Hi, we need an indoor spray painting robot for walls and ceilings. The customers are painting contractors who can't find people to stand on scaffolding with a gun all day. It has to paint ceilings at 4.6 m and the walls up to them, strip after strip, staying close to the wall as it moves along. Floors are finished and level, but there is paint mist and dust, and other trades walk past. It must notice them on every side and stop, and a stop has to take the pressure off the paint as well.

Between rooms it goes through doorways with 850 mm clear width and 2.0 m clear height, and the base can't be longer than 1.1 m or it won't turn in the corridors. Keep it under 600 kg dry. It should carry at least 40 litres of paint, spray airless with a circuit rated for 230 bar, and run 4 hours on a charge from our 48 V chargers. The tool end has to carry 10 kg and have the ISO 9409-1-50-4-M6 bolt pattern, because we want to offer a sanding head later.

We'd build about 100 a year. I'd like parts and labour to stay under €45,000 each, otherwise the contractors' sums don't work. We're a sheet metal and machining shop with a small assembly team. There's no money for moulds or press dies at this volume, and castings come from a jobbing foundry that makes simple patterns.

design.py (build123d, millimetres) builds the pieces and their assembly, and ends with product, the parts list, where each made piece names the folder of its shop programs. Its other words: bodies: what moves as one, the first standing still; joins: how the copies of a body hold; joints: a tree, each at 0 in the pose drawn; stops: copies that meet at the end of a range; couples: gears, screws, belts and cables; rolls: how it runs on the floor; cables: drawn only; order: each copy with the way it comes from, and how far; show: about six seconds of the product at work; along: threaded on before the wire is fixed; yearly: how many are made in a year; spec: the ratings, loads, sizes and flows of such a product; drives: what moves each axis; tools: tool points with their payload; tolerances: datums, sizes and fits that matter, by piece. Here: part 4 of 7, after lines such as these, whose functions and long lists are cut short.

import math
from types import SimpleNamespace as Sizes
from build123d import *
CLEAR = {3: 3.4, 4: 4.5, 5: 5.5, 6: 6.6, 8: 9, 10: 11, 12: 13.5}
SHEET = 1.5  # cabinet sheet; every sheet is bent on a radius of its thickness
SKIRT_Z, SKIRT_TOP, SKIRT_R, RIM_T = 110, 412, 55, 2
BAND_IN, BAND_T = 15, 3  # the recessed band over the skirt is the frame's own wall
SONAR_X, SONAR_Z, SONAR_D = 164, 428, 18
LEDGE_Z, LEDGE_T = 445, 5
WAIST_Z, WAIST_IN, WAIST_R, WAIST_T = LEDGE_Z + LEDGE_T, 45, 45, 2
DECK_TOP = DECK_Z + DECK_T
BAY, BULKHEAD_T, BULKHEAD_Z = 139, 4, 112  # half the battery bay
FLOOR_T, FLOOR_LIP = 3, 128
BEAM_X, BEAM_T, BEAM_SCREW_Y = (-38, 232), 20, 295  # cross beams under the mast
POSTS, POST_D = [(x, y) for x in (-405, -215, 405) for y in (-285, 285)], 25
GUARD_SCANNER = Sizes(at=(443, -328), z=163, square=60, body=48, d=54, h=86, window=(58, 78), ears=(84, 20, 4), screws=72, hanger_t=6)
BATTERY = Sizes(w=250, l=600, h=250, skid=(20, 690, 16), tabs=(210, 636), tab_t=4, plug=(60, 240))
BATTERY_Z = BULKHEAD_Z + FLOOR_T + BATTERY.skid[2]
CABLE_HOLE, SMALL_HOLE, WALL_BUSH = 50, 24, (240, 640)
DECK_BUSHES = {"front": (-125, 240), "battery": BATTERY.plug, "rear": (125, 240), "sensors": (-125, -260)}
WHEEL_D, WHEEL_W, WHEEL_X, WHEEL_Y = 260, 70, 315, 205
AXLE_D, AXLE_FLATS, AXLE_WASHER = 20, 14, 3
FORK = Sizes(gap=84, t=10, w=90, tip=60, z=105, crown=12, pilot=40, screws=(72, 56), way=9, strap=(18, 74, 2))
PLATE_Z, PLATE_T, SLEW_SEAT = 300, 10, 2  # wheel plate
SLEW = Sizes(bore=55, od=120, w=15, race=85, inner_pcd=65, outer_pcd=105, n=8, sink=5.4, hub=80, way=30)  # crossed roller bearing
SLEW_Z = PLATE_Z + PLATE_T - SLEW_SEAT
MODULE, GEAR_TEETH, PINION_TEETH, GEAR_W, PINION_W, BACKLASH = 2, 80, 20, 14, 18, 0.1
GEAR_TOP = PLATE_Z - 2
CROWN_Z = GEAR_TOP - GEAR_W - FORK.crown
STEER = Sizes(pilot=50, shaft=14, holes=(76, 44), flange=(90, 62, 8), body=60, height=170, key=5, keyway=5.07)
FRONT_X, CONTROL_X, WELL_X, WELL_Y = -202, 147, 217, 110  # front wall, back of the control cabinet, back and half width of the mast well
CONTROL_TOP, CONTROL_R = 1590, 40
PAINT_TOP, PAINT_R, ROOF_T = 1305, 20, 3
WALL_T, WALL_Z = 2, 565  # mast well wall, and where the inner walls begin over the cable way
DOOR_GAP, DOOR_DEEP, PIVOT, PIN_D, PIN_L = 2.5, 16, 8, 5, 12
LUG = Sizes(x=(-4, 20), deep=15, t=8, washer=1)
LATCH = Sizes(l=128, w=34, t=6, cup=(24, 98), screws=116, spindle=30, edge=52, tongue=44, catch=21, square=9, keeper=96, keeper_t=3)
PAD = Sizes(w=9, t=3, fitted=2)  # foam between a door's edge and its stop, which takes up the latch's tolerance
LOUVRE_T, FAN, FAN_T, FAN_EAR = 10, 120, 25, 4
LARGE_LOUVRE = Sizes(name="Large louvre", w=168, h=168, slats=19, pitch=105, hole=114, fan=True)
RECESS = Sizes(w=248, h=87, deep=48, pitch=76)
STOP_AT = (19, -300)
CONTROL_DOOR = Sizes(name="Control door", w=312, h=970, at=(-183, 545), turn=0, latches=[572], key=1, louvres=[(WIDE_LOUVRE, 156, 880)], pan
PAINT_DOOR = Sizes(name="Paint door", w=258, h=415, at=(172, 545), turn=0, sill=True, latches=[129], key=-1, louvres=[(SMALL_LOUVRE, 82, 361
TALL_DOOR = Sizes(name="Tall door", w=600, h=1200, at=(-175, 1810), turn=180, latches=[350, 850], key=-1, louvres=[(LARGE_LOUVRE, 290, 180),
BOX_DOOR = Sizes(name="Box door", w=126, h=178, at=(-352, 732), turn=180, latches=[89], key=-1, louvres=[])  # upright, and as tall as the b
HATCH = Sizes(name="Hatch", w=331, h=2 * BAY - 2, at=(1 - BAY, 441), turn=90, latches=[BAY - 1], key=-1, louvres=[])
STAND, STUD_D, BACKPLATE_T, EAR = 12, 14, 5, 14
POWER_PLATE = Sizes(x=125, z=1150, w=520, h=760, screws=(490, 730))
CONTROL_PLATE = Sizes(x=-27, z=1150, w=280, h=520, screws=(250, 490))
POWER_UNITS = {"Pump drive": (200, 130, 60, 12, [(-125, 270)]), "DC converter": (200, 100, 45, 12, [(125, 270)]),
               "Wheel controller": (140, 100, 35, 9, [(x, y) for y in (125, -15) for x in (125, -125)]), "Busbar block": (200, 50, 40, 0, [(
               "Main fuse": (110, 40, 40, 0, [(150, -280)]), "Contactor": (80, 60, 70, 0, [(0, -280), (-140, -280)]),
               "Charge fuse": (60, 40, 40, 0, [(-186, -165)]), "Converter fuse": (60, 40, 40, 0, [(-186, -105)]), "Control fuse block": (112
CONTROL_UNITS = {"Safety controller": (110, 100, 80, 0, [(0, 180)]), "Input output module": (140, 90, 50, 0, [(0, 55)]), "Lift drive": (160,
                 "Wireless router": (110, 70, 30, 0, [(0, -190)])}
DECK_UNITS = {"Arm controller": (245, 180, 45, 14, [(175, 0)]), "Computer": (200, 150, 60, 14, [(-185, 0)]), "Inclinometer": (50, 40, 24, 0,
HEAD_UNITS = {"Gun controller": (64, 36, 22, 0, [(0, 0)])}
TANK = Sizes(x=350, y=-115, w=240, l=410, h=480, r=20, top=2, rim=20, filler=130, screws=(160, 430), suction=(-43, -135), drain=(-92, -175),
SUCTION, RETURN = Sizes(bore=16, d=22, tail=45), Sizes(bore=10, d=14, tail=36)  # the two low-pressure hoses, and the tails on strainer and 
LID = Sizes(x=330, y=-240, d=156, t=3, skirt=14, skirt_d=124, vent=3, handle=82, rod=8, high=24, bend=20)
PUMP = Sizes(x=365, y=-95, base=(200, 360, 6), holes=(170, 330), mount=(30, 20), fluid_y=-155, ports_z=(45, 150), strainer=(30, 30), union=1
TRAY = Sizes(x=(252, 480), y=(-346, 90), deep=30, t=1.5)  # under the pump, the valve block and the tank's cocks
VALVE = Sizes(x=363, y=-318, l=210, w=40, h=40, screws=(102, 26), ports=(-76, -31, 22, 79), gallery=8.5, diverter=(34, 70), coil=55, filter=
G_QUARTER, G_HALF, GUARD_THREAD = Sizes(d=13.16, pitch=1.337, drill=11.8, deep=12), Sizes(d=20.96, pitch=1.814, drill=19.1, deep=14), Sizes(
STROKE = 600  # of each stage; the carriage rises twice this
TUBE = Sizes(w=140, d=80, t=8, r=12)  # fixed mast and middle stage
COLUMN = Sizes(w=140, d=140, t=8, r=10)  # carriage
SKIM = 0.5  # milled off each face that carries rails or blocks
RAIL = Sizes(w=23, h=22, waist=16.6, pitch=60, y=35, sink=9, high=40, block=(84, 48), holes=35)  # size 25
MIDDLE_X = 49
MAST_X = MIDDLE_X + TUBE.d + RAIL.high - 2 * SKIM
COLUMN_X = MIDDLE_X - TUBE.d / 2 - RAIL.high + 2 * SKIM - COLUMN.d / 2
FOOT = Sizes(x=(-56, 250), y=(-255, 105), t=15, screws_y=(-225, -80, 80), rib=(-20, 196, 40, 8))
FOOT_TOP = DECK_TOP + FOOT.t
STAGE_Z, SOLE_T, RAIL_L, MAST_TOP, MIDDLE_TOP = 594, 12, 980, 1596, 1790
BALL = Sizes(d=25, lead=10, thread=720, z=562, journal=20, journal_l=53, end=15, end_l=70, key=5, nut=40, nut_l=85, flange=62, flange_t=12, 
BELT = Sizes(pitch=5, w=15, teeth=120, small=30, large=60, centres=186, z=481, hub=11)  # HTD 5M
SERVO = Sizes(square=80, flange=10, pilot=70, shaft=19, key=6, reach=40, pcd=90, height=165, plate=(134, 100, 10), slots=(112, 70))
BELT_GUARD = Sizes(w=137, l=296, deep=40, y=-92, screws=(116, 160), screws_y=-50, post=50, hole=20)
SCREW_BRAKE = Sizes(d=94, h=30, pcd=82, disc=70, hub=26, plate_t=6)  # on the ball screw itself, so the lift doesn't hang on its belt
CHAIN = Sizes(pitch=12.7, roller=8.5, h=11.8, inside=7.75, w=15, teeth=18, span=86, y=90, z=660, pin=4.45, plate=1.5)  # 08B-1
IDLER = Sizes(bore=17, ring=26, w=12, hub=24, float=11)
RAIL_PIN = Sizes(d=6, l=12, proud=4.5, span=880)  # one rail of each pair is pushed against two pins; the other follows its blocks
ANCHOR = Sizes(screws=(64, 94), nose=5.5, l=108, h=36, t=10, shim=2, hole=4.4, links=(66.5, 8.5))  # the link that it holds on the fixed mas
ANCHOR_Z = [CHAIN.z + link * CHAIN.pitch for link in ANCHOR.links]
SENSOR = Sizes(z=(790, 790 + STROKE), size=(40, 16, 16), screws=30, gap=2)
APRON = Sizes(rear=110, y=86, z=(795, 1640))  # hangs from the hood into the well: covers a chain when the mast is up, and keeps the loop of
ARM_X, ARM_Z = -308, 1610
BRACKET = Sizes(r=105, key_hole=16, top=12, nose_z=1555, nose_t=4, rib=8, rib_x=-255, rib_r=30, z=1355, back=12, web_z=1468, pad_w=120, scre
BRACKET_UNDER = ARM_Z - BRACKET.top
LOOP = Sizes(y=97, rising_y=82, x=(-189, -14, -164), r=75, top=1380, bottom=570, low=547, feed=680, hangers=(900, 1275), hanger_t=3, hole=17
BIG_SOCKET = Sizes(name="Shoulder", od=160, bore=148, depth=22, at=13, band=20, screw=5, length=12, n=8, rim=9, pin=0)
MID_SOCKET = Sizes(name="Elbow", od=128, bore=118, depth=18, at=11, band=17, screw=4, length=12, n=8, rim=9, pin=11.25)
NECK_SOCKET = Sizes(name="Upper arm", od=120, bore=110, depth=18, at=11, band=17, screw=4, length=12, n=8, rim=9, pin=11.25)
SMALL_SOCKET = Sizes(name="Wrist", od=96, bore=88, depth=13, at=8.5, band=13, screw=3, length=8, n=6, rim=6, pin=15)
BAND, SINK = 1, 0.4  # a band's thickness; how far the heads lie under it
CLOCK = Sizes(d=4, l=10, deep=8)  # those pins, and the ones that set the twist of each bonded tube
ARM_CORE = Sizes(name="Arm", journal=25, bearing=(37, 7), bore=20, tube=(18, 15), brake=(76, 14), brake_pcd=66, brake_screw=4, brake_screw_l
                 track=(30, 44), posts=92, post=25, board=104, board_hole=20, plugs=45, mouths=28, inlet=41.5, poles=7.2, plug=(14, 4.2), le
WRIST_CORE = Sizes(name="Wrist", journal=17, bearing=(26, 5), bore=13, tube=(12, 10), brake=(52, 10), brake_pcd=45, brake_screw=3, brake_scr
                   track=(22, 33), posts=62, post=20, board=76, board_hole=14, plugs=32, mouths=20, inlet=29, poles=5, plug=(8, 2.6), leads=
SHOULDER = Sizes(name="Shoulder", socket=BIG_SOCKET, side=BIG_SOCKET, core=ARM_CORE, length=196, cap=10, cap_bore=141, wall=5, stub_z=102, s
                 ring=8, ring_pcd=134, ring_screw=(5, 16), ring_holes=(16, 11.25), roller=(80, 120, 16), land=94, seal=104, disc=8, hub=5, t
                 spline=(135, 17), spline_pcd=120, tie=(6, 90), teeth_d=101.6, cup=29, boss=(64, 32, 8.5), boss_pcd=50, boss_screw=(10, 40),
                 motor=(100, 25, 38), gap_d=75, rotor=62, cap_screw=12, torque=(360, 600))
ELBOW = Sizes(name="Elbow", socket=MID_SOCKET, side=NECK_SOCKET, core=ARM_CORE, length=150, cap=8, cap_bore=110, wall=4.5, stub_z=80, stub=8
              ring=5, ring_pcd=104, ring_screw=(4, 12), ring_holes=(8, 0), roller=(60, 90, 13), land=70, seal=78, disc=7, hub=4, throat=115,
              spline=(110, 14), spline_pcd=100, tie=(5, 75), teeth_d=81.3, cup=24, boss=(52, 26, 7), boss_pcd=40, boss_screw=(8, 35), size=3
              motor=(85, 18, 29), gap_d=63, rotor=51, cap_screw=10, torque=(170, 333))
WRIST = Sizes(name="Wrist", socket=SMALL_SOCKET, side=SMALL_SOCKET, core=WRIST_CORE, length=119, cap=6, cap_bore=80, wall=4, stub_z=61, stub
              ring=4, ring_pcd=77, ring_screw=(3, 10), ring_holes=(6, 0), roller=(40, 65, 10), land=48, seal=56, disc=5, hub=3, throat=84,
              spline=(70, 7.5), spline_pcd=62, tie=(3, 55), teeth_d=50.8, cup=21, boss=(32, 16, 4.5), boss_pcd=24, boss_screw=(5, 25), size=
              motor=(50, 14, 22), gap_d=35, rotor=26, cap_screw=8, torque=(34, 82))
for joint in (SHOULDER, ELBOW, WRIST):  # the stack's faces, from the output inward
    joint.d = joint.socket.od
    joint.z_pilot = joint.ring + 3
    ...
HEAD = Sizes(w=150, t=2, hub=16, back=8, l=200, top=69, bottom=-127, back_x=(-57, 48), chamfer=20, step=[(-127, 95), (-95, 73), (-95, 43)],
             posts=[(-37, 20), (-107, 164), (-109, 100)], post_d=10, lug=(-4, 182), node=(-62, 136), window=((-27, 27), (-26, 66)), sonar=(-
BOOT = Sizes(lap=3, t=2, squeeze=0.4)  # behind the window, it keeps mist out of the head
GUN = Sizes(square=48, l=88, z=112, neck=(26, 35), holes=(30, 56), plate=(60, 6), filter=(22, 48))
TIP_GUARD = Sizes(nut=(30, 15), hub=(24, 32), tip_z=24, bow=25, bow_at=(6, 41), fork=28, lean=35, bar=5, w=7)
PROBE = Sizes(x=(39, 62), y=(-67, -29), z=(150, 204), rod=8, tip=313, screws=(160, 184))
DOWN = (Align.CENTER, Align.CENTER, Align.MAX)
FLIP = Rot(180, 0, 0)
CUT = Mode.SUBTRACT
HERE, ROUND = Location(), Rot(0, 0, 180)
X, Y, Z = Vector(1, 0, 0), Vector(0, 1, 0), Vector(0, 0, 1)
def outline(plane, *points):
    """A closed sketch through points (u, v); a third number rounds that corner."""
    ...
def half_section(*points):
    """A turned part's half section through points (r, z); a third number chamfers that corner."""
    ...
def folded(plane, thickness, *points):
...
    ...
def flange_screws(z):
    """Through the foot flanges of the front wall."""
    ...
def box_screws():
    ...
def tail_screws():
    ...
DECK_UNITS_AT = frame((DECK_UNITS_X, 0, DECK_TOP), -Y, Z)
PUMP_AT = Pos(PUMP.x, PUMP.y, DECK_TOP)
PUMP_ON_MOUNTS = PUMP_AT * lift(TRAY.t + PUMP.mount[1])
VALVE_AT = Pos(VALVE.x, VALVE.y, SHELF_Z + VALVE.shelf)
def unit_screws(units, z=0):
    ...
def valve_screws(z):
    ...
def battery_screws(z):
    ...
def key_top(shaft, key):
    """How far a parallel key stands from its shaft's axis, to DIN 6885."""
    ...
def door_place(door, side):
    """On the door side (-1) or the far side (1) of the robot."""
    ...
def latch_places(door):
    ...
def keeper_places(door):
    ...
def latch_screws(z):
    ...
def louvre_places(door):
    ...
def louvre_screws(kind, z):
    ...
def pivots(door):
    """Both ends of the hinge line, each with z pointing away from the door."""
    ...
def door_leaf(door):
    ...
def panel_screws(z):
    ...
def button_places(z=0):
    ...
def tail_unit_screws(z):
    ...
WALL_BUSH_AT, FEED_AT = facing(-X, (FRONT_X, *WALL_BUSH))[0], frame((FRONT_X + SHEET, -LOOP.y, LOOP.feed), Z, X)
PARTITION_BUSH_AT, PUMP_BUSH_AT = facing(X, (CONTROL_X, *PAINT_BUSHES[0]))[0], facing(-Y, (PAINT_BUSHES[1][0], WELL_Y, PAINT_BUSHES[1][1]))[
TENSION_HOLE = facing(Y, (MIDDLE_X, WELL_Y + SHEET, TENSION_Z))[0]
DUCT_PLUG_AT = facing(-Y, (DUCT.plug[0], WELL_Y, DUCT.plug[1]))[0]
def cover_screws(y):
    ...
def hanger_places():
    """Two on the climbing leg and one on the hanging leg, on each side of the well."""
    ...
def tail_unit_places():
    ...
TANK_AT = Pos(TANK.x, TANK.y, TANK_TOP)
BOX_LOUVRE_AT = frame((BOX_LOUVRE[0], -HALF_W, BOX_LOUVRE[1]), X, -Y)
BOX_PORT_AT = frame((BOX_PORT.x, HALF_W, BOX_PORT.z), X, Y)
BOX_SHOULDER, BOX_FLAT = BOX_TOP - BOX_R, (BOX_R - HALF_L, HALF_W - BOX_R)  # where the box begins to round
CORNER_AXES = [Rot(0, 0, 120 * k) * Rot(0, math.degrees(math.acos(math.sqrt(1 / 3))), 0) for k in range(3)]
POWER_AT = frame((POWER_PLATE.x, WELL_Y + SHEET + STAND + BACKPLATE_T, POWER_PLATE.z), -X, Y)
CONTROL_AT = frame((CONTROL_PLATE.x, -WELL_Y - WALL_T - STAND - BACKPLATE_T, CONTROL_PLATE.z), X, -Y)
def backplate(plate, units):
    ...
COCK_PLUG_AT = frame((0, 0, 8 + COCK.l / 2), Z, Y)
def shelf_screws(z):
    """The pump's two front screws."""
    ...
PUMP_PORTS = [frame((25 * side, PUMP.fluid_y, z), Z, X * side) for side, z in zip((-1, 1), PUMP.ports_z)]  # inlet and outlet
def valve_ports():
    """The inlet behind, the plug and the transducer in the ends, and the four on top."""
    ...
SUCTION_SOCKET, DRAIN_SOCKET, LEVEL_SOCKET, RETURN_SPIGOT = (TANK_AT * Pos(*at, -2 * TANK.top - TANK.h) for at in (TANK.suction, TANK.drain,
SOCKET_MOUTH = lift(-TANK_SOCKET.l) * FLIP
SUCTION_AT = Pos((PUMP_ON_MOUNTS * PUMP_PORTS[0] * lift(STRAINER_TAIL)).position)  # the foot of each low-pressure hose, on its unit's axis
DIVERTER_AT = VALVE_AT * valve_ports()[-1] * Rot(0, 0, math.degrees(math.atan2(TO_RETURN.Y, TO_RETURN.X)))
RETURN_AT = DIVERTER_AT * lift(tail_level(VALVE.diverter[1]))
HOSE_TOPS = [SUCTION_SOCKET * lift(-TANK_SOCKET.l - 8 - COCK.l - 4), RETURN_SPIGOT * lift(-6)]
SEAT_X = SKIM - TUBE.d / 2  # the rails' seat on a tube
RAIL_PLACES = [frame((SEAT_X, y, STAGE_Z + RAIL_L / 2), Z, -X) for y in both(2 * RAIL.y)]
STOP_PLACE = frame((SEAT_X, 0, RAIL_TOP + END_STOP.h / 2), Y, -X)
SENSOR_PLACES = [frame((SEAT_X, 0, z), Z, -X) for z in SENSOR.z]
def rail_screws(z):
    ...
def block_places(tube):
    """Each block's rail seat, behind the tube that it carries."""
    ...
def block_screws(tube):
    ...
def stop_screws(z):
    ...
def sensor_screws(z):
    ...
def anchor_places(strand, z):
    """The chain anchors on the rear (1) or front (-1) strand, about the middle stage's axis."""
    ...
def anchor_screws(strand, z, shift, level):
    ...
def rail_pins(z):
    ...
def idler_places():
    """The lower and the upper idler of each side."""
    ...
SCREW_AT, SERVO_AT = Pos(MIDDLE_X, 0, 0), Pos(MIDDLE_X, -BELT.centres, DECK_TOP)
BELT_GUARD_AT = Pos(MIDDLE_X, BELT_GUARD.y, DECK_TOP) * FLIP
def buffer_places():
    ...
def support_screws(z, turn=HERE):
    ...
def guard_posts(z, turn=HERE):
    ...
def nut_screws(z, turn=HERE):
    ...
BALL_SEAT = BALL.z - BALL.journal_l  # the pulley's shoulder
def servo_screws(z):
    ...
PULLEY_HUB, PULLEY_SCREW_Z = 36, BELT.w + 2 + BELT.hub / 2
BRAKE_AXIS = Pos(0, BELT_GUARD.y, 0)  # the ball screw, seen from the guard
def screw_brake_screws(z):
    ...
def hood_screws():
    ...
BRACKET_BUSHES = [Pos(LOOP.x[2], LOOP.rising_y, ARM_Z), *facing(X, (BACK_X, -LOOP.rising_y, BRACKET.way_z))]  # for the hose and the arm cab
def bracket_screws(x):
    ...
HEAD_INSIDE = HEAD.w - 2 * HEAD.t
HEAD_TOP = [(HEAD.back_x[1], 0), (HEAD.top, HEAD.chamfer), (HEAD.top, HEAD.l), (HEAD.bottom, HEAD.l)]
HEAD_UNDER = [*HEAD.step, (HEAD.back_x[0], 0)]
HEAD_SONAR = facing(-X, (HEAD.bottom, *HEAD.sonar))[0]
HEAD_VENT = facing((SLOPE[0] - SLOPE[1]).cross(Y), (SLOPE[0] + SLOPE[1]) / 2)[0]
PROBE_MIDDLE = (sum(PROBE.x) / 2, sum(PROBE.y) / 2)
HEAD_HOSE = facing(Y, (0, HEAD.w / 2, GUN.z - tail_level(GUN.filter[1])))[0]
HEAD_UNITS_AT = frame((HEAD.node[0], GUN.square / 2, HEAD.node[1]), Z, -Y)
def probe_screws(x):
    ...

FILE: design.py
def make_head_belly():
    with BuildPart() as belly:
        extrude(folded(side_view(-HEAD_INSIDE / 2), HEAD.t, (HEAD.bottom, HEAD.l - HEAD.t), *HEAD_UNDER), HEAD_INSIDE, Y)
        drill(plain(SONAR_D + 0.3, HEAD.t), [HEAD_SONAR])
        drill(plain(12.3, HEAD.t), [HEAD_VENT])
    return belly.part


def head_side(y):
    rounded = [(*corner, 2 * HEAD.t) for corner in HEAD_TOP[1:3]]
    extrude(outline(side_view(y), HEAD_TOP[0], *rounded, HEAD_TOP[3], *[(*corner, 2 * HEAD.t) for corner in HEAD.step], HEAD_UNDER[-1]), HEAD.t, Y)


def head_screws(y):
    return facing(-Y, *[(x, y, z) for x, z in [*HEAD.posts, HEAD.lug]])


def make_head_side():
    with BuildPart() as side:
        head_side(HEAD_INSIDE / 2)
        drill(plain(SMALL_HOLE, HEAD.t), [HEAD_HOSE])
    return side.part


def make_head_cover():
    with BuildPart() as cover:
        head_side(-HEAD.w / 2)
        drill(plain(CLEAR[4], HEAD.t), head_screws(-HEAD.w / 2))
    return cover.part


def make_head_post():
    with BuildPart() as post:
        Cylinder(HEAD.post_d / 2, HEAD_INSIDE, align=DOWN)
        drill(tapped(4, 10), [HERE])
    return post.part

def make_head_lug():
    """Takes the cover's screw beside the gun."""
    x, z = HEAD.lug
    with BuildPart() as lug:
        extrude(window(side_view(-HEAD_INSIDE / 2), both(20, x), (z - 10, HEAD.l - HEAD.t)), HEAD.back, Y)
        drill(threaded(4, HEAD.back), head_screws(-HEAD_INSIDE / 2)[3:])
    return lug.part


def gun_screws(y):
    return [frame((0, y, GUN.z + 8 + GUN.holes[1] / 2), X, -Y) * place for place in grid_of(GUN.holes)[::3]]


def make_gun_plate():
    """Ties the back to the front, and so carries both the gun and the case."""
    (w, t), side, wing, end = GUN.plate, GUN.square / 2, HEAD.node[0] - 20, HEAD.l - HEAD.t
    sill = HEAD.window[0][0] - BOOT.lap - 2  # above this it stands back from the boot
    with BuildPart() as plate:
        extrude(outline(side_view(side), (w / 2, HEAD.back), (w / 2, end - 8, 3), (sill, end - 8, 3), (sill, end), (wing, end), (wing, GUN.z - 24, 5), (-w / 2, GUN.z - 24, 8), (-w / 2, HEAD.back)), t, Y)
        extrude(window(side_view(side), both(w - 26), (HEAD.back + 10, GUN.z - 15), 8), t, Y, mode=CUT)
        drill(threaded(4, t), [HEAD_UNITS_AT * place for place in unit_screws(HEAD_UNITS)])
        drill(threaded(5, t), gun_screws(side))
    return plate.part


GUN_NOSE, GUN_INLET = lift(GUN.z + GUN.l + GUN.neck[1]), lift(GUN.z) * FLIP


def make_spray_gun():
    with BuildPart() as gun:  # needle valve and its solenoid
        extrude(window(top_view(GUN.z), both(GUN.square), both(GUN.square), 3), GUN.l, Z)
        rod(*GUN.neck, lift(GUN.z + GUN.l))
        rod(GUARD_THREAD.d, GUARD_THREAD.deep, GUN_NOSE)
        drill(plain(G_QUARTER.d, G_QUARTER.deep), [GUN_INLET])
        drill(plain(3, GUN.l + GUN.neck[1] + GUARD_THREAD.deep), [GUN_NOSE * lift(GUARD_THREAD.deep)])
        drill(plain(CLEAR[5], GUN.square), gun_screws(-GUN.square / 2))
    return gun.part


TIP_AT = frame((0, 0, TIP_GUARD.tip_z), X, -Y)


def guard_bow(inset, corner):
    """The outline of one loop of the guard, so far inside its edge."""
    g = TIP_GUARD
    with BuildSketch(side_view(-g.w / 2)) as bow:
        with Locations(g.bow_at):
            Circle(g.bow - inset)
        with Locations(Pos(0, g.fork) * Rot(0, 0, -g.lean) * Pos(inset, 0)):
            Rectangle(2 * g.bow, 4 * g.bow, align=(Align.MAX, Align.CENTER), mode=CUT)
        fillet(bow.edges().filter_by(GeomType.LINE).vertices(), corner)
    return bow.sketch


def make_tip_guard():
    g = TIP_GUARD
    (nut, nut_l), (hub, hub_l) = g.nut, g.hub
    with BuildPart() as guard:
        extrude(guard_bow(0, 4), g.w, Y)
        extrude(guard_bow(g.bar, 1.5), g.w, Y, mode=CUT)
        fillet([edge for face in guard.faces().filter_by(Axis.Y) for edge in face.edges()], 2)
        mirror(about=Plane.YZ)
        revolve(half_section((0, 1), (nut / 2, 1, 1), (nut / 2, nut_l, 1), (hub / 2, nut_l), (hub / 2, hub_l, 3), (0, hub_l)), Axis.Z)
        drill(plain(GUARD_THREAD.d, GUARD_THREAD.deep), [FLIP])
        drill(plain(6, 2 * hub_l), [lift(2 * hub_l)])
        drill(plain(11, 40), [TIP_AT * lift(20)])
    return guard.part


def make_spray_tip():
    with BuildPart() as tip:  # reversible, with its flag
        revolve(half_section((0, -12), (5.5, -12, 0.5), (5.5, 12.5), (8, 12.5), (8, 16), (0, 16)), Axis.Z)
        extrude(window(end_view(-1.5), both(22), (16, 32), 4), 3, X)
        drill(plain(1.5, 12), facing(Y, (0, 6, 0)))
    return tip.part


def make_wall_probe():
    with BuildPart() as probe:  # a sprung feeler that stops the arm short of the wall; drawn as one piece
        block((PROBE.x[0], HEAD.top - HEAD.t), PROBE.y, (PROBE.z[0], HEAD.l - 2 * HEAD.t - 1))
        block(PROBE.x, PROBE.y, PROBE.z)
        rod(PROBE.rod, PROBE.tip - PROBE.z[1], Pos(*PROBE_MIDDLE, PROBE.z[1]))
        chamfer(probe.edges().group_by(Axis.Z)[-1], 2)
        drill(threaded(4, 8), probe_screws(HEAD.top - HEAD.t))
    return probe.part


def make_vent_plug():
    with BuildPart() as plug:
        revolve(half_section((0, -6), (6, -6, 0.5), (6, 0), (9, 0), (9, 10, 2), (0, 10)), Axis.Z)
    return plug.part


# ================================================================ the pieces that come in several sizes
def make_shoulder_band():
    return seam_band(BIG_SOCKET)


def make_elbow_band():
    return seam_band(MID_SOCKET)


def make_upper_arm_band():
    return seam_band(NECK_SOCKET)


def make_wrist_band():
    return seam_band(SMALL_SOCKET)


def make_shoulder_housing():
    return joint_housing(SHOULDER)


def make_shoulder_cap():
    return joint_cap(SHOULDER)


def make_shoulder_carrier():
    return joint_carrier(SHOULDER)


def make_shoulder_bearing_retainer():
    return joint_bearing_ring(SHOULDER)


def make_shoulder_output_flange():
    return joint_flange(SHOULDER)


def make_shoulder_hub():
    return joint_hub(SHOULDER)


def make_shoulder_cable_tube():
    return joint_cable_tube(SHOULDER)


def make_shoulder_motor_case():
    return joint_motor_case(SHOULDER)


def make_shoulder_motor_shaft():
    return joint_shaft(SHOULDER)


def make_shoulder_end_shield():
    return joint_shield(SHOULDER)


def make_elbow_housing():
    return joint_housing(ELBOW)


def make_elbow_cap():
    return joint_cap(ELBOW)


def make_elbow_carrier():
    return joint_carrier(ELBOW)


def make_elbow_bearing_retainer():
    return joint_bearing_ring(ELBOW)


def make_elbow_output_flange():
    return joint_flange(ELBOW)


def make_elbow_hub():
    return joint_hub(ELBOW)


def make_elbow_cable_tube():
    return joint_cable_tube(ELBOW)


def make_elbow_motor_case():
    return joint_motor_case(ELBOW)


def make_elbow_motor_shaft():
    return joint_shaft(ELBOW)


def make_elbow_end_shield():
    return joint_shield(ELBOW)


def make_wrist_housing():
    return joint_housing(WRIST)


def make_wrist_cap():
    return joint_cap(WRIST)


def make_wrist_carrier():
    return joint_carrier(WRIST)


def make_wrist_bearing_retainer():
    return joint_bearing_ring(WRIST)


def make_wrist_output_flange():
    return joint_flange(WRIST)


def make_wrist_hub():
    return joint_hub(WRIST)


def make_wrist_cable_tube():
    return joint_cable_tube(WRIST)


def make_wrist_motor_case():
    return joint_motor_case(WRIST)


def make_wrist_motor_shaft():
    return joint_shaft(WRIST)


def make_wrist_end_shield():
    return joint_shield(WRIST)


def make_arm_drive_board():
    return core_board(ARM_CORE)


def make_wrist_drive_board():
    return core_board(WRIST_CORE)


def make_hatch():
    return door_leaf(HATCH)


def make_paint_door():
    return door_leaf(PAINT_DOOR)


def make_tall_door():
    return door_leaf(TALL_DOOR)


def make_box_door():
    return door_leaf(BOX_DOOR)


def make_power_backplate():
    return backplate(POWER_PLATE, POWER_UNITS)


def make_control_backplate():
    return backplate(CONTROL_PLATE, CONTROL_UNITS)


# ================================================================ layout: where each copy lies, on which body, and how it comes in
PLACES, BODIES, JOINS, JOINTS, COUPLES, DRIVES, STOPS = {}, {"chassis": []}, [], [], [], [], []
CAP, SUNK, BUTTON = "Cap screw", "Countersunk screw", "Button screw"


def numbers(vector, digits=3):
    return [round(value, digits) + 0.0 for value in tuple(vector)]


class Bench:
    """A group that is built aside, in a frame of its own."""

    def __init__(self, name, body, at=HERE, steps=None):
        self.name, self.body, self.at, self.steps = name, body, at, [] if steps is None else steps

    def moved(self, at=HERE, body=None):
        """The same group, worked on in another frame or on another body."""
        return Bench(self.name, body or self.body, self.at * at, self.steps)

    def aside(self, name, at=HERE, body=None):
        return Bench(name, body or self.body, self.at * at)

    def point(self, *xyz):
        return numbers((self.at * Pos(*xyz)).position)

    def way(self, direction):
        return numbers((self.at * Pos(direction)).position - self.at.position, 5)

    def lay(self, piece, *places):
        names = []
        for place in places or [HERE]:
            PLACES.setdefault(piece, []).append(self.at * place)
            names.append(f"{piece}-{len(PLACES[piece])}")
        BODIES.setdefault(self.body, []).extend(names)
        return names

    def step(self, names, way=None, travel=0, **more):
        """way: one direction, or several moves from the place outward."""
        how = {"path": [self.way(move) for move in way]} if isinstance(way, list) else {"from": self.way(way), "travel": travel} if way else {}
        self.steps.append({"put": names, **how, **more})
        return names[0]

    def fit(self, piece, places=HERE, way=None, travel=0, to=(), by="weld", **more):
        """Brings copies in along one way, and joins them to others."""
        names = self.lay(piece, *(places if isinstance(places, list) else [places]))
        JOINS.extend([name, other, by] for name in names for other in ([to] if isinstance(to, str) else to))
        self.step(names, way, travel, **more)
        return names if isinstance(places, list) else names[0]

    def along_z(self, piece, places, travel, to=(), by="weld"):
        """Brings each copy in along its own z."""
        ways = {}
        for place in places:
            ways.setdefault(tuple(numbers((place * Pos(Z)).position - place.position, 5)), []).append(place)
        return [name for way, alike in ways.items() for name in self.fit(piece, alike, Vector(way), travel, to, by)]

    def screw(self, kind, size, length, places, sunk_by=0):
        return self.along_z(f"{kind} M{size}x{length}", places, length + sunk_by + 2)

    def take(self, group, way=None, travel=0, **more):
        self.steps.append({"group": group.name, "steps": group.steps})
        self.step(["@" + group.name], way, travel, **more)

    def hinge(self, name, on, moves, at=HERE, **more):
        there = self.moved(at)
        JOINTS.append({"name": name, "type": "hinge", "on": on, "moves": moves, "at": there.point(0, 0, 0), "axis": there.way(Z), **more})


# ---------------------------------------------------------------- doors
def fit_louvre(bench, kind, at):
    there = bench.moved(at)
    there.fit(kind.name, HERE, Z, 10)
    if kind.fan:
        there.fit("Fan", lift(-SHEET), -Z, 10)
    there.screw(BUTTON, 4, 10 if kind.fan else 6, louvre_screws(kind, -SHEET - FAN_EAR * kind.fan), FAN_T * kind.fan)


def fit_control(bench, at, *parts):
    """A 22 mm control from the front, and its contact block from behind."""
    there = bench.moved(at)
    there.step([name for part in parts for name in there.lay(part)], Z, 25)
    there.fit("Contact block", lift(-SHEET), -Z, 25)


def pin_places(door):
    return [pivot * lift(LUG.washer + LUG.t - PIN_L) for pivot in pivots(door)]


def weld_lugs(bench, door, at, wall):
    """The lugs that a door swings in, and its keepers."""
    there = bench.moved(at)
    lugs = [there.fit("Hinge lug", frame((PIVOT, y, -PIVOT), X, -Y), -Z if door is not HATCH else Z, 20, walls) for y, walls in zip(both(door.h + 2 * LUG.washer + LUG.t, door.h / 2), wall)]
    return lugs, [] if door is HATCH else there.fit("Latch keeper", keeper_places(door), -Z, 20, wall[0])


def hang_door(bench, name, door, at, lugs, keepers, gap=DOOR_GAP):
    """Fits out a door on the bench, and pins it between its lugs; pins and tongues come through the open bottom, or the open top of the battery bay."""
    leaf = Bench(name, name, at)
    panel = leaf.fit(door.name)
    if door is CONTROL_DOOR:
        floor = Pos(*door.recess, -RECESS.deep)
        leaf.fit("Button recess", floor * lift(-SHEET) * FLIP, -Z, 10, panel)
        for place, parts in zip(button_places(), (("Selector bezel", "Selector key"), ("Start button bezel", "Start button"), ("Halt button bezel", "Halt button"))):
            fit_control(leaf, floor * place, *parts)
        display = leaf.moved(Pos(*door.panel, 0))
        display.step(display.lay("Touch panel") + display.lay("Touch screen"), Z, 40)
        JOINS.append(["Touch screen-1", "Touch panel-1", "glue"])
        display.screw(BUTTON, 4, 6, panel_screws(-SHEET))
    for kind, place in louvre_places(door):
        fit_louvre(leaf, kind, place)
    spindles = {}
    for k, (place, keeper) in enumerate(zip(latch_places(door), keeper_places(door))):
        latch = f"{name} latch {k + 1}"
        case = leaf.moved(place)
        spindle = leaf.moved(keeper * Pos(-LATCH.edge, 0, 0), latch)
        pair = case.lay("Latch") + spindle.lay("Latch spindle")
        leaf.step(pair, Z, 35)
        case.screw(BUTTON, 4, 6, latch_screws(-SHEET))
        spindle.hinge(latch, name, latch, range=[0, 90], holds_by=pair)
        spindles[latch] = spindle.at
    there = bench.moved(at)
    for place, keeper in zip([Pos(door.w - PAD.w, door.h / 2, 0)] if door is HATCH else [place * Pos(1, 0, 0) for place in keeper_places(door)], keepers):
        there.fit("Hatch pad" if door is HATCH else "Latch pad", place, Z, 25, keeper, "glue")
    there.take(leaf, Z, 120)
    there.fit("Hinge washer", pivots(door), Z, 20)
    inward = -Plane(at).z_dir
    for place, lug in zip(pin_places(door), lugs):
        pin = at * place
        way = [Plane(pin).z_dir * (PIN_L + 1), inward * 25, Z * (LEDGE_Z - pin.position.Z)]
        bench.fit("Hinge pin", pin, way[:1] if door is HATCH else way, to=lug, by="press")
    for latch, place in spindles.items():
        way = [inward * 14, Vector(60 - place.position.X, 0, 270), inward * 56, Z * 120] if door is HATCH else [inward * 90, Z * (LEDGE_Z - place.position.Z)]
        bench.moved(body=latch).fit("Latch tongue", place * lift(-LATCH.catch), way)
        bench.moved(body=latch).fit(f"{BUTTON} M6x10", place * lift(-LATCH.catch - 3) * FLIP, way)
    swing = round(2 * math.degrees(math.atan2(PIVOT + gap, PIVOT)) - 0.7)  # until its face meets the opening's edge
    there.hinge(name, "chassis", name, pivots(door)[0], range=[0, swing], after=dict.fromkeys(spindles, 90), holds_by="hand")


# ---------------------------------------------------------------- chassis
ENDS = {"rear": HERE, "front": ROUND}
HATCHES = {"near hatch": door_place(HATCH, -1), "far hatch": ROUND * door_place(HATCH, -1)}
WHEELS = {"rear right": WHEEL_PLACES[0], "rear left": WHEEL_PLACES[1], "front left": ROUND * WHEEL_PLACES[0], "front right": ROUND * WHEEL_PLACES[1]}
ROLLING = []


def weld_frame():
    weld = Bench("frame", "chassis")
    floor = weld.fit("Bay floor")
    weld.fit("Battery skid", [Pos(x, 0, BULKHEAD_Z + FLOOR_T) for x in both(BATTERY.tabs[0])], Z, 20, floor)
    walls, bands = [], []
    for turn in ENDS.values():
        end = weld.moved(turn)
        walls.append(end.fit("Bulkhead", HERE, X, 20, floor))
        plate = end.fit("Wheel plate", HERE, X, 40, walls[-1])
        end.fit("Scanner hanger", GUARD_AT, -Z, 20, plate)
        bands.append(end.fit("Band wall", HERE, Z, 160, [walls[-1], plate]))
    ledge = weld.fit("Ledge", HERE, Z, 20, walls + bands)
    waists = [weld.fit(name, HERE, Z, 20, ledge) for name in ("Waist wall", "Rear waist wall")]
    weld.fit("Cross beam", [Pos(x, 0, WAIST_Z) for x in BEAM_X], Z, 80, [ledge, waists[1]])
    weld.fit("Deck post", [Pos(x, y, WAIST_Z) for x, y in POSTS], Z, 80, ledge)
    return weld, [(weld_lugs(weld, HATCH, at, sides)[0], [floor]) for at, sides in zip(HATCHES.values(), (walls[::-1], walls))]


def fit_wheel(robot, name, at):
    """Slewing bearing and steering motor from above, fork and pinion from below."""
    fork, wheel, pinion = (f"{name} {part}" for part in ("fork", "wheel", "pinion"))
    fixed, steered = robot.moved(at), robot.moved(at, fork)
    fixed.step(fixed.lay("Steering bearing outer ring", lift(SLEW_Z)) + steered.lay("Steering bearing inner ring", lift(SLEW_Z)), Z, 30)
    fixed.screw(CAP, 5, 16, slew_screws(SLEW.outer_pcd, SLEW_Z + SLEW.w - SLEW.sink))
    unit = Bench(name + " wheel unit", fork, at)
    gear = unit.fit("Steering gear")
    unit.fit("Steering cable bush", lift(SLEW_Z + 3), Z, 12, gear, "press")
    legs = unit.aside(name + " fork")
    crown = legs.fit("Fork crown", lift(CROWN_Z))
    axle = frame((0, 0, WHEEL_D / 2), X, -Y)
    legs.fit("Fork cheek", [axle * lift(FORK.gap / 2), axle * lift(-FORK.gap / 2 - FORK.t)], -Z, 10, crown)
    unit.take(legs, -Z, 10)
    unit.fit("Cable strap", lift(CROWN_Z), -Z, 10)
    unit.screw(CAP, 8, 25, grid_of(FORK.screws, CROWN_Z, FLIP)[:2] + grid_of(FORK.screws, CROWN_Z - FORK.strap[2], FLIP)[2:])
    drive = unit.lay("Hub drive axle", axle) + unit.moved(body=wheel).lay("Wheel hub", axle) + unit.moved(body=wheel).lay("Tyre", axle)
    unit.step(drive, -Z, 170)
    unit.along_z("Axle washer", [axle * turn * lift(FORK.gap / 2 + FORK.t) for turn in (HERE, FLIP)], 32)
    unit.along_z("Axle nut", [axle * turn * lift(FORK.gap / 2 + FORK.t + AXLE_WASHER) for turn in (HERE, FLIP)], 32)
    robot.take(unit, -Z, 230)
    steered.screw(CAP, 5, 20, slew_screws(SLEW.inner_pcd, SLEW_Z + SLEW.w - SLEW.sink))
    turning = robot.moved(at * STEER_AT * Rot(0, 0, 180 / PINION_TEETH), pinion)
    motor = fixed.lay("Steering motor", STEER_AT) + turning.lay("Steering motor shaft")
    fixed.step(motor, Z, 180)
    fixed.screw(CAP, 6, 16, [STEER_AT * place for place in grid_of(STEER.holes, STEER.flange[2])])
    under = GEAR_TOP - PINION_W - PLATE_Z - PLATE_T
    small = turning.fit("Steering pinion", lift(under), -Z, 22)
    turning.fit("Pinion washer", lift(under) * FLIP, -Z, 5)
    turning.screw(CAP, 5, 12, [lift(under - 1.2) * FLIP])
    fixed.hinge(name + " steering", "chassis", fork, lift(SLEW_Z), range=[-120, 120])
    turning.hinge(pinion, "chassis", pinion)
    Bench(name, wheel, Pos(at.position)).hinge(wheel, fork, wheel, axle)
    COUPLES.append({"follows": pinion, "drive": name + " steering", "ratio": -GEAR_TEETH / PINION_TEETH, "between": [small, gear]})
    DRIVES.append({"joint": name + " steering", "by": motor, "rated": 60, "peak": 150, "speed": 60})
    DRIVES.append({"joint": wheel, "by": drive[:2], "rated": 45, "peak": 110, "speed": 220, "brake": True})
    ROLLING.append([wheel, drive[2]])


def build_chassis(robot):
    weld, lugs = weld_frame()
    robot.take(weld)
    for name, at in WHEELS.items():
        fit_wheel(robot, name, at)
    robot.fit("Battery", lift(BATTERY_Z), -Y, 720)
    for side in (-1, 1):
        robot.fit(f"{CAP} M8x16", [place for place in battery_screws(BATTERY_Z + BATTERY.tab_t) if place.position.Y * side > 0], [Z * 18, Y * side * 80])
    for (name, at), pair in zip(HATCHES.items(), lugs):
        hang_door(robot, name, HATCH, at, *pair, LEDGE_Z - HATCH.at[1])
    for (name, turn), plate in zip(ENDS.items(), ("Wheel plate-1", "Wheel plate-2")):
        end, corner = robot.moved(turn), robot.moved(turn * GUARD_AT)
        end.fit("Small cable bush", Pos(*GUARD_SCANNER.at, PLATE_Z) * FLIP, -Z, 12, plate, "press")
        corner.fit("Safety scanner", HERE, X, 20)
        corner.screw(CAP, 4, 10, guard_screws(GUARD_SCANNER.ears[2] - GUARD_SCANNER.square / 2))
        end.along_z("Sonar", sonar_places(), 35)
        for side, place in zip((-1, 1), sonar_places()):
            end.fit("Sonar nut", place * lift(-BAND_T) * FLIP, [Y * side * -30, Vector(40, side * -100, 0), Z * 120])
        skirt = end.aside(name + " skirt")
        sheet = skirt.fit("Skirt")
        skirt.fit("Skirt rim", HERE, Z, 10, sheet)
        skirt.fit("Skirt rim", lift(SKIRT_Z - SKIRT_TOP), -Z, 10, sheet)
        end.take(skirt, X, 370)
        end.screw(BUTTON, 4, 6, skirt_screws())
    robot.screw(BUTTON, 4, 6, ledge_screws() + waist_screws())
    robot.fit("Laser scanner", NAVIGATOR_AT, Z, 80)
    robot.screw(CAP, 4, 10, [NAVIGATOR_AT * place for place in scanner_screws(6)])
    deck = robot.aside("deck")
    plate = deck.fit("Deck")
    deck.fit("Deck lug", [frame(place.position - way * SHEET, Z.cross(way), way) for place in box_screws() + tail_screws() for way in [Plane(place).z_dir]], Z, 10, plate)
    deck.fit("Cable bush", [Pos(x, y, DECK_TOP) for x, y in DECK_BUSHES.values()], Z, 12, plate, "press")
    robot.take(deck, Z, 30)
    robot.screw(SUNK, 6, 16, deck_screws())


# ---------------------------------------------------------------- mast
def fit_rails(bench, tube):
    bench.fit("Rail pin", rail_pins(RAIL_PIN.proud - RAIL_PIN.l), -X, 12, tube, "press")
    bench.fit("Guide rail", RAIL_PLACES, -X, 10)
    bench.screw(CAP, 6, 20, rail_screws(RAIL.h - RAIL.sink))


def fit_blocks(bench, tube):
    blocks = bench.fit("Guide block", block_places(tube), X, 10)
    bench.screw(CAP, 6, 14, block_screws(tube))
    return blocks


def fit_end_stop(bench):
    stop = bench.fit("End stop", STOP_PLACE, Y, 130)
    bench.screw(CAP, 6, 20, [STOP_PLACE * place for place in stop_screws(SKIM - TUBE.t)])
    return stop


def fit_anchors(bench, strand, z, shift):
    places = [Pos(shift, 0, 0) * place for place in anchor_places(strand, z)]
    bench.along_z("Anchor shim", places, 10)
    anchors = bench.along_z("Chain anchor", places, 10)
    bench.screw(SUNK, 8, 20, anchor_screws(strand, z, shift, ANCHOR.t / 2))
    return [(bench.body, bench.at * place, anchor) for place, anchor in zip(places, anchors)]


def fit_pulley(bench, piece, bore, key):
    wheel = bench.fit(piece, lift(BELT.z), -Z, 75)
    bench.along_z("Set screw", facing(X, (key_top(bore, key) + 6, 0, BELT.z + PULLEY_SCREW_Z)), 12)
    return wheel


BELT_TURN = Rot(0, 0, -90)  # from the screw toward the servo


def build_mast():
    carriage = Bench("carriage", "carriage", Pos(COLUMN_X, 0, 0))
    column = carriage.fit("Carriage column")
    carriage.fit("Carriage pad", Pos(-COLUMN_X, 0, 0), -X, 10, column)
    carried = fit_blocks(carriage, COLUMN)
    pulled = fit_anchors(carriage, -1, ANCHOR_Z[1], MIDDLE_X - COLUMN_X)

    stage = Bench("middle stage", "middle stage", SCREW_AT)
    tube = stage.fit("Middle mast")
    sole = stage.fit("Stage sole", lift(STAGE_Z), -Z, 10, tube)
    stage.along_z("Idler axle", idler_places()[1::2], 12, tube)
    stage.fit("Sensor flag", frame((-SEAT_X, 0, SENSOR.z[0]), Z, X), X, 10, tube)
    stage.fit("Hood post", [SCREW_AT.inverse() * place * lift(-SHEET) for place in hood_screws()], X, 10, tube)
    blocks = fit_blocks(stage, TUBE)
    fit_rails(stage, tube)
    stage.take(carriage, Z, 1220)
    upper_stop = fit_end_stop(stage)
    unit = stage.moved(BELT_TURN, "lift screw").lay("Ball screw") + stage.lay("Ball nut", lift(STAGE_Z - SOLE_T))
    stage.step(unit, -Z, 720)
    stage.screw(CAP, 6, 20, nut_screws(STAGE_Z - SOLE_T - BALL.flange_t, FLIP))

    mast = Bench("mast", "chassis")
    foot = mast.fit("Mast foot")
    fixed = mast.moved(Pos(MAST_X, 0, 0))
    post = fixed.fit("Fixed mast", HERE, Z, 10, foot)
    mast.fit("Mast rib", [Pos(0, y, FOOT_TOP) for y in (TUBE.w / 2, -TUBE.w / 2 - FOOT.rib[3])], Z, 50, [foot, post])
    fit_rails(fixed, post)
    fixed.fit("Limit sensor", SENSOR_PLACES, -X, 10)
    fixed.screw(CAP, 3, 16, [at * place for at in SENSOR_PLACES for place in sensor_screws(SENSOR.size[2] - 4)])
    base, turning = mast.moved(SCREW_AT), mast.moved(SCREW_AT * BELT_TURN, "lift screw")
    base.step(base.lay("Screw support", lift(FOOT_TOP)) + turning.lay("Support sleeve", lift(FOOT_TOP)), Z, 25)
    buffers = base.fit("Stage buffer", buffer_places(), Z, 15)
    mast.take(stage, Z, 1180)
    base.screw(CAP, 6, 25, support_screws(DECK_TOP, FLIP))
    lower_stop = fit_end_stop(fixed)
    held = fit_anchors(fixed, 1, ANCHOR_Z[0], MIDDLE_X - MAST_X)
    turning.fit("Lock nut", lift(BALL_SEAT), -Z, 85)
    large = fit_pulley(turning, "Large pulley", BALL.end, BALL.key)

    servo = Bench("lift servo", "chassis", SERVO_AT)
    servo.fit("Servo plate")
    shaft = servo.moved(BELT_TURN, "lift motor")
    motor = servo.lay("Lift servo") + shaft.lay("Lift servo shaft")
    servo.step(motor, Z, 45)
    servo.screw(CAP, 6, 20, servo_screws(SERVO.flange))
    small = fit_pulley(shaft.moved(lift(-DECK_TOP)), "Small pulley", SERVO.shaft, SERVO.key)
    mast.take(servo, -Z, 200)
    mast.screw(CAP, 8, 20, [SERVO_AT * place for place in grid_of(SERVO.slots, -SERVO.plate[2], FLIP)])
    belt = base.fit("Lift belt", BELT_TURN * lift(BELT.z), in_place="wound")  # it is laid round the small pulley and slid onto the large one, with the servo pushed inward
    under = mast.moved(BELT_GUARD_AT)
    floor = BELT_GUARD.post + SHEET
    under.fit("Guard post", guard_posts(0), Z, 12)
    under.fit("Belt guard", lift(floor), Z, 80)
    under.fit("Brake plate", lift(floor), Z, 40)
    brake = under.moved(BRAKE_AXIS * lift(floor + SCREW_BRAKE.plate_t))
    brake.step(brake.lay("Screw brake") + brake.moved(BELT_TURN.inverse(), "lift screw").lay("Screw brake disc"), Z, 35)
    brake.screw(CAP, 5, 35, screw_brake_screws(SCREW_BRAKE.h))
    under.screw(CAP, 5, 16, guard_posts(floor + SCREW_BRAKE.plate_t))

    riding, idlers = mast.moved(SCREW_AT, "middle stage"), []
    for k, place in enumerate(idler_places()):
        name, upper = f"idler {k + 1}", k % 2
        if not upper:
            riding.along_z("Tension bush", [place], 10)
        pair = riding.lay("Idler bearing ring", place * lift(-IDLER.w / 2)) + riding.moved(body=name).lay("Idler sprocket", place)
        riding.step(pair, Plane(place).z_dir, 20)
        washer, thick, screw = ("Idler washer", 1.6, (6, 12)) if upper else ("Tension washer", 2, (8, 40))
        riding.along_z(washer, [place * lift(IDLER.w / 2)], 5)
        riding.screw(BUTTON, *screw, [place * lift(IDLER.w / 2 + thick)])
        riding.hinge(name, "middle stage", name, frame(place.position, X, Y))
        idlers.append(pair[1])
    chains = [riding.fit("Lift chain", frame((0, y, CHAIN.z), X, -Y), in_place="wound") for y in both(2 * CHAIN.y)]
    pulled, held = ([mast.moved(body=body).along_z("Anchor link", [place], 28, anchor, "press")[0] for body, place, anchor in anchors] for anchors in (pulled, held))

    for name, on, moves in (("lift", "chassis", "middle stage"), ("carriage lift", "middle stage", "carriage")):
        JOINTS.append({"name": name, "type": "slide", "on": on, "moves": moves, "at": [MIDDLE_X, 0, STAGE_Z], "axis": [0, 0, 1], "range": [0, STROKE]})
    turning.hinge("lift screw", "chassis", "lift screw", lift(FOOT_TOP))
    shaft.hinge("lift motor", "chassis", "lift motor")
    COUPLES.append({"follows": "lift screw", "drive": "lift", "ratio": -360 / BALL.lead, "between": unit, "unit": True})
    COUPLES.append({"follows": "lift motor", "drive": "lift screw", "between": [small, large], "belt": belt})
    for chain, ends in zip(chains, zip(pulled, held)):
        COUPLES.append({"follows": "carriage lift", "drive": "lift", "ratio": 1, "between": list(ends), "belt": chain})
    for k in (0, 2):
        COUPLES.append({"follows": f"idler {k + 1}", "drive": f"idler {k + 2}", "between": idlers[k:k + 2], "belt": chains[k // 2]})
    DRIVES.append({"joint": "lift", "by": motor, "rated": 2700, "peak": 8100, "speed": 100, "brake": True})
    STOPS.extend([{"joint": "lift", "at": 0, "between": [sole, buffers[0]]}, {"joint": "lift", "at": STROKE, "between": [blocks[1], lower_stop]},
                  {"joint": "carriage lift", "at": 0, "between": [carried[0], sole]}, {"joint": "carriage lift", "at": STROKE, "between": [carried[1], upper_stop]}])
    return mast

def fit_hood_and_bracket(robot):
    hood = Bench("hood", "middle stage")
    rear = hood.fit("Mast hood back")
    front = hood.fit("Mast hood", HERE, -X, 200, rear)
    side = hood.fit("Mast hood side", HERE, Y, 10, [rear, front])
    for turn, wall in ((HERE, side), (FLIP, front)):
        hood.fit("Mast apron", lift(sum(APRON.z) / 2) * turn, -Z, 45, wall)
    robot.take(hood, Z, 1120)
    robot.moved(body="middle stage").screw(BUTTON, 5, 10, hood_screws())
    bracket = Bench("bracket", "carriage")
    back = bracket.fit("Bracket back")
    top = bracket.fit("Bracket top", HERE, Z, 10, back)
    ribs = bracket.fit("Bracket rib", [Pos(0, y, 0) for y in both(2 * BRACKET.r - BRACKET.rib)], -X, 10, [back, top])
    bracket.fit("Bracket web", HERE, -X, 60, ribs + [back])
    bracket.fit("Bracket nose", Pos(ARM_X, 0, 0), -X, 10, ribs + [top])
    bracket.fit("Foot dowel", [Pos(ARM_X, 0, 0) * place for place in foot_dowels(BRACKET_UNDER)], Z, 15, top, "press")
    bracket.fit("Hose bush", BRACKET_BUSHES[0], Z, 12, top, "press")
    bracket.fit("Hose bush", BRACKET_BUSHES[1], X, 12, back, "press")
    robot.take(bracket, -X, 180)
    robot.moved(body="carriage").screw(SUNK, 10, 30, bracket_screws(FRONT_X))


# ---------------------------------------------------------------- paint circuit and cabinets
def fit_units(bench, units):
    for name, (*_, places) in units.items():
        bench.fit(name, [Pos(x, y, 0) for x, y in places], Z, 10)
    bench.screw(CAP, 4, 8, unit_screws(units, 3))


def fit_paint_circuit(robot):
    tray = Bench("drip tray", "chassis")
    trough = tray.fit("Drip tray")
    for y, way in zip((TRAY.y[0], TRAY.y[1] - TRAY.t), (-Y, Y)):
        tray.fit("Tray end", Pos(0, y, 0), way, 10, trough)
    robot.take(tray, Z, 40)
    robot.moved(PUMP_AT).fit("Pump mount", grid_of(PUMP.holes, TRAY.t), Z, 20)
    pump = robot.moved(PUMP_ON_MOUNTS)
    machine = pump.fit("Paint pump", HERE, Z, 20)
    robot.fit("Valve shelf", HERE, [Z * 8, -Y * 100])
    robot.screw(CAP, 6, 16, shelf_screws(VALVE.shelf))
    pump.screw(CAP, 6, 12, grid_of(PUMP.holes, PUMP.base[2])[1::2])
    inlet = pump.moved(PUMP_PORTS[0])
    ends = [inlet.step(inlet.lay("Intake strainer") + inlet.lay("Strainer nut", lift(1)), Z, 16)]
    inflow, plug, sensor, outflow, store, gauge, _ = (VALVE_AT * port for port in valve_ports())
    valve = Bench("valve block", "chassis")
    valve.fit("Valve block", VALVE_AT)
    for piece, port in (("Port plug", plug), ("Pressure transducer", sensor)):
        valve.along_z(piece, [port], 14)
    ends += valve.along_z("Diverter valve", [DIVERTER_AT], 14)
    valve.along_z("Pressure gauge", [gauge], 14)
    JOINS.append([valve.fit("Pressure pipe", HERE, Y, 14, valve.along_z("Pipe union", [inflow], 14), "crimp"), machine, "crimp"])  # cutting rings
    robot.take(valve, X, 14)
    robot.moved(VALVE_AT).screw(CAP, 6, 45, valve_screws(VALVE.h))
    feet = (SUCTION_AT * lift(SUCTION.tail - 12), RETURN_AT * frame((RETURN.tail - 9, 0, 0), -Z, X))
    for name, at, foot, top, end in zip(("Suction hose", "Return hose"), (SUCTION_AT, RETURN_AT), feet, HOSE_TOPS, ends):
        line = Bench(name.lower(), "chassis")
        hose = line.fit(name, at)
        line.fit(name + " clip", foot, -Plane(foot).z_dir, 20, hose, "clamp")
        line.fit(name + " clip", top * lift(-10) * Rot(0, 0, 90), Z, 20, hose, "clamp")
        robot.take(line, Plane(foot).z_dir, 25)
        JOINS.append([hose, end, "press"])
    for piece, port in (("Accumulator", store), ("Outlet filter", outflow)):
        robot.along_z(piece, [port], 14)


def build_tank():
    """It is washed in place: through the filler, and out by the drain cock into a hose that is pushed onto its tail."""
    weld = Bench("tank weldment", "chassis", TANK_AT)
    shell = weld.fit("Tank shell")
    weld.fit("Tank top", HERE, Z, 10, shell)
    bottom = weld.fit("Tank bottom", lift(-TANK.top - TANK.h), -Z, 10, shell)
    under = weld.moved(TANK_AT.inverse())
    under.fit("Tank socket", [SUCTION_SOCKET, DRAIN_SOCKET, LEVEL_SOCKET], -Z, 10, bottom)
    JOINS.append(["Return hose-1", under.fit("Return spigot", RETURN_SPIGOT, -Z, 10, bottom), "press"])
    tank = Bench("tank", "chassis")
    tank.take(weld)
    tank.along_z("Level sensor", [LEVEL_SOCKET * SOCKET_MOUTH], 16)
    for name, socket, turn in (("suction cock", SUCTION_SOCKET, 0), ("drain cock", DRAIN_SOCKET, -90)):
        cock = tank.moved(socket * SOCKET_MOUTH)
        pair = cock.lay("Cock") + cock.moved(body=name).lay("Cock plug", COCK_PLUG_AT * Rot(0, 0, turn))
        cock.step(pair, Z, 16)
        cock.hinge(name, "chassis", name, COCK_PLUG_AT, range=[0, 90], holds_by=pair)
    JOINS.append(["Suction hose-1", "Cock-1", "press"])
    return tank


DOORS = {"control door": (CONTROL_DOOR, -1), "paint door": (PAINT_DOOR, -1), "tall door": (TALL_DOOR, 1)}
PLATES = (("Power backplate", POWER_AT, POWER_PLATE, POWER_UNITS), ("Control backplate", CONTROL_AT, CONTROL_PLATE, CONTROL_UNITS))


def build_cabinets(robot):
    body = Bench("body", "chassis")
    front = body.fit("Front wall")
    shell = body.fit("Tall shell", HERE, X, 30, front)
    rear = body.fit("Tall rear wall", HERE, X, 30, shell)
    body.fit("Mast guard", HERE, -Y, 10, shell)
    well = body.fit("Well wall", HERE, -Y, 10, [front, shell])
    hangers = [(place, body.fit("Loop hanger", place, way, 10, wall)) for places, way, wall in zip(hanger_places(), (-Y, Y), (shell, well)) for place in places]
    partition = body.fit("Partition", HERE, -Y, 10, well)
    for (_, at, plate, _), wall in zip(PLATES, (shell, well)):
        body.moved(at).fit("Backplate stud", grid_of(plate.screws, -BACKPLATE_T - STAND), Z, 10, wall)
    side = body.fit("Side panel", HERE, -Y, 500, [front, rear, well, partition])
    roof = body.fit("Paint roof", HERE, Z, 300, [side, well, shell, partition])
    lugs = {name: weld_lugs(body, door, door_place(door, way), [side if way < 0 else shell] * 2) for name, (door, way) in DOORS.items()}
    body.fit("Cable bush", WALL_BUSH_AT, -X, 12, front, "press")
    body.fit("Feed gland", FEED_AT, X, 12)
    body.fit("Feed gland nut", FEED_AT * lift(-SHEET) * FLIP, -X, 12)
    body.fit("Sill edge", HERE, Z, 12, front, "glue")
    for place, wall in ((PARTITION_BUSH_AT, partition), (PUMP_BUSH_AT, shell)):
        body.along_z("Small cable bush", [place], 12, wall, "press")
    for place, hanger in hangers:
        body.fit("Hanger bush", Pos(place.position) * lift(LOOP.hanger_t / 2), Z, 12, hanger, "press")
    body.along_z("Blanking plug", [TENSION_HOLE], 8, shell, "press")
    body.along_z("Small blanking plug", [DUCT_PLUG_AT], 8, shell, "press")
    body.fit("Well cover", HERE, -Y, 10)
    body.screw(BUTTON, 4, 6, cover_screws(-WELL_Y - 2 * WALL_T))
    body.take(build_tank(), -Z, 800)
    body.screw(BUTTON, 5, 12, [TANK_AT * place for place in grid_of(TANK.screws, ROOF_T)])
    body.fit("Tank nut", [TANK_AT * place for place in grid_of(TANK.screws, -TANK.top, FLIP)], -Z, 10)
    seal = body.fit("Filler seal", Pos(LID.x, LID.y, PAINT_TOP), Z, 12, [roof, "Tank top-1"], "press")
    fit_control(body, Pos(*STOP_AT, CONTROL_TOP), "Emergency stop button")
    for piece, at in zip(("Charge socket", "Battery isolator", "Antenna"), tail_unit_places()):
        body.along_z(piece, [at], 45)
        body.fit(f"{BUTTON} M4x6", [at * place for place in tail_unit_screws(-SHEET)], [-Plane(at).z_dir * 70, Z * (LEDGE_Z - at.position.Z)])
    for name, at, plate, units in PLATES:
        panel = Bench(name.lower(), "chassis", at)
        panel.fit(name)
        fit_units(panel, units)
        body.moved(at).take(panel, [Z * 5, -Y * 1050])
        body.moved(at).screw(BUTTON, 6, 12, grid_of(plate.screws))
    for name, (door, way) in DOORS.items():
        hang_door(body, name, door, door_place(door, way), *lugs[name])
    robot.take(body, Z, 1300)
    robot.screw(BUTTON, 5, 8, flange_screws(DECK_TOP + SHEET))
    robot.screw(BUTTON, 4, 8, tail_screws())
    lid = Bench("lid", "chassis", Pos(LID.x, LID.y, PAINT_TOP + 2))
    cover = lid.fit("Tank lid")
    lid.fit("Lid skirt", HERE, -Z, 10, cover)
    lid.fit("Lid handle", HERE, Z, 10, cover)
    robot.take(lid, Z, 20)
    JOINS.append([cover, seal, "rests"])

    fit_units(robot.moved(DECK_UNITS_AT), DECK_UNITS)
    box = Bench("front box", "chassis")
    wall = box.fit("Box wall")
    top = box.fit("Box lid", HERE, Z, 10, wall)
    upright = frame((0, 0, 0), Plane(CORNER_AXES[0]).z_dir, Plane(CORNER_AXES[2]).z_dir).inverse()
    for side in (-1, 1):
        box.fit("Box corner", Pos(BOX_FLAT[0], side * BOX_FLAT[1], BOX_SHOULDER) * Rot(0, 0, 135 - 45 * side) * upright, Z, 50, [wall, top])
    pair = weld_lugs(box, BOX_DOOR, door_place(BOX_DOOR, 1), [wall] * 2)
    fit_louvre(box, LARGE_LOUVRE, BOX_LOUVRE_AT)
    box.along_z("Port cap", [BOX_PORT_AT], 8, wall, "press")
    hang_door(box, "box door", BOX_DOOR, door_place(BOX_DOOR, 1), *pair)
    robot.take(box, Z, 280)
    robot.screw(BUTTON, 4, 8, box_screws())


# ---------------------------------------------------------------- arm
ARM_JOINTS = {}


def close_socket(bench, socket, owner, at=HERE):
    bench.along_z("Clocking pin", socket_pin(socket, socket.od - 2 * (BAND + SINK + CLOCK.l), at), CLOCK.l + 2, owner, "press")
    bench.screw(SUNK, socket.screw, socket.length, [at * place for place in socket_screws(socket)])
    bench.fit(socket.name + " band", at * Rot(0, 0, 0.25), to=owner, by="glue", in_place="wound")
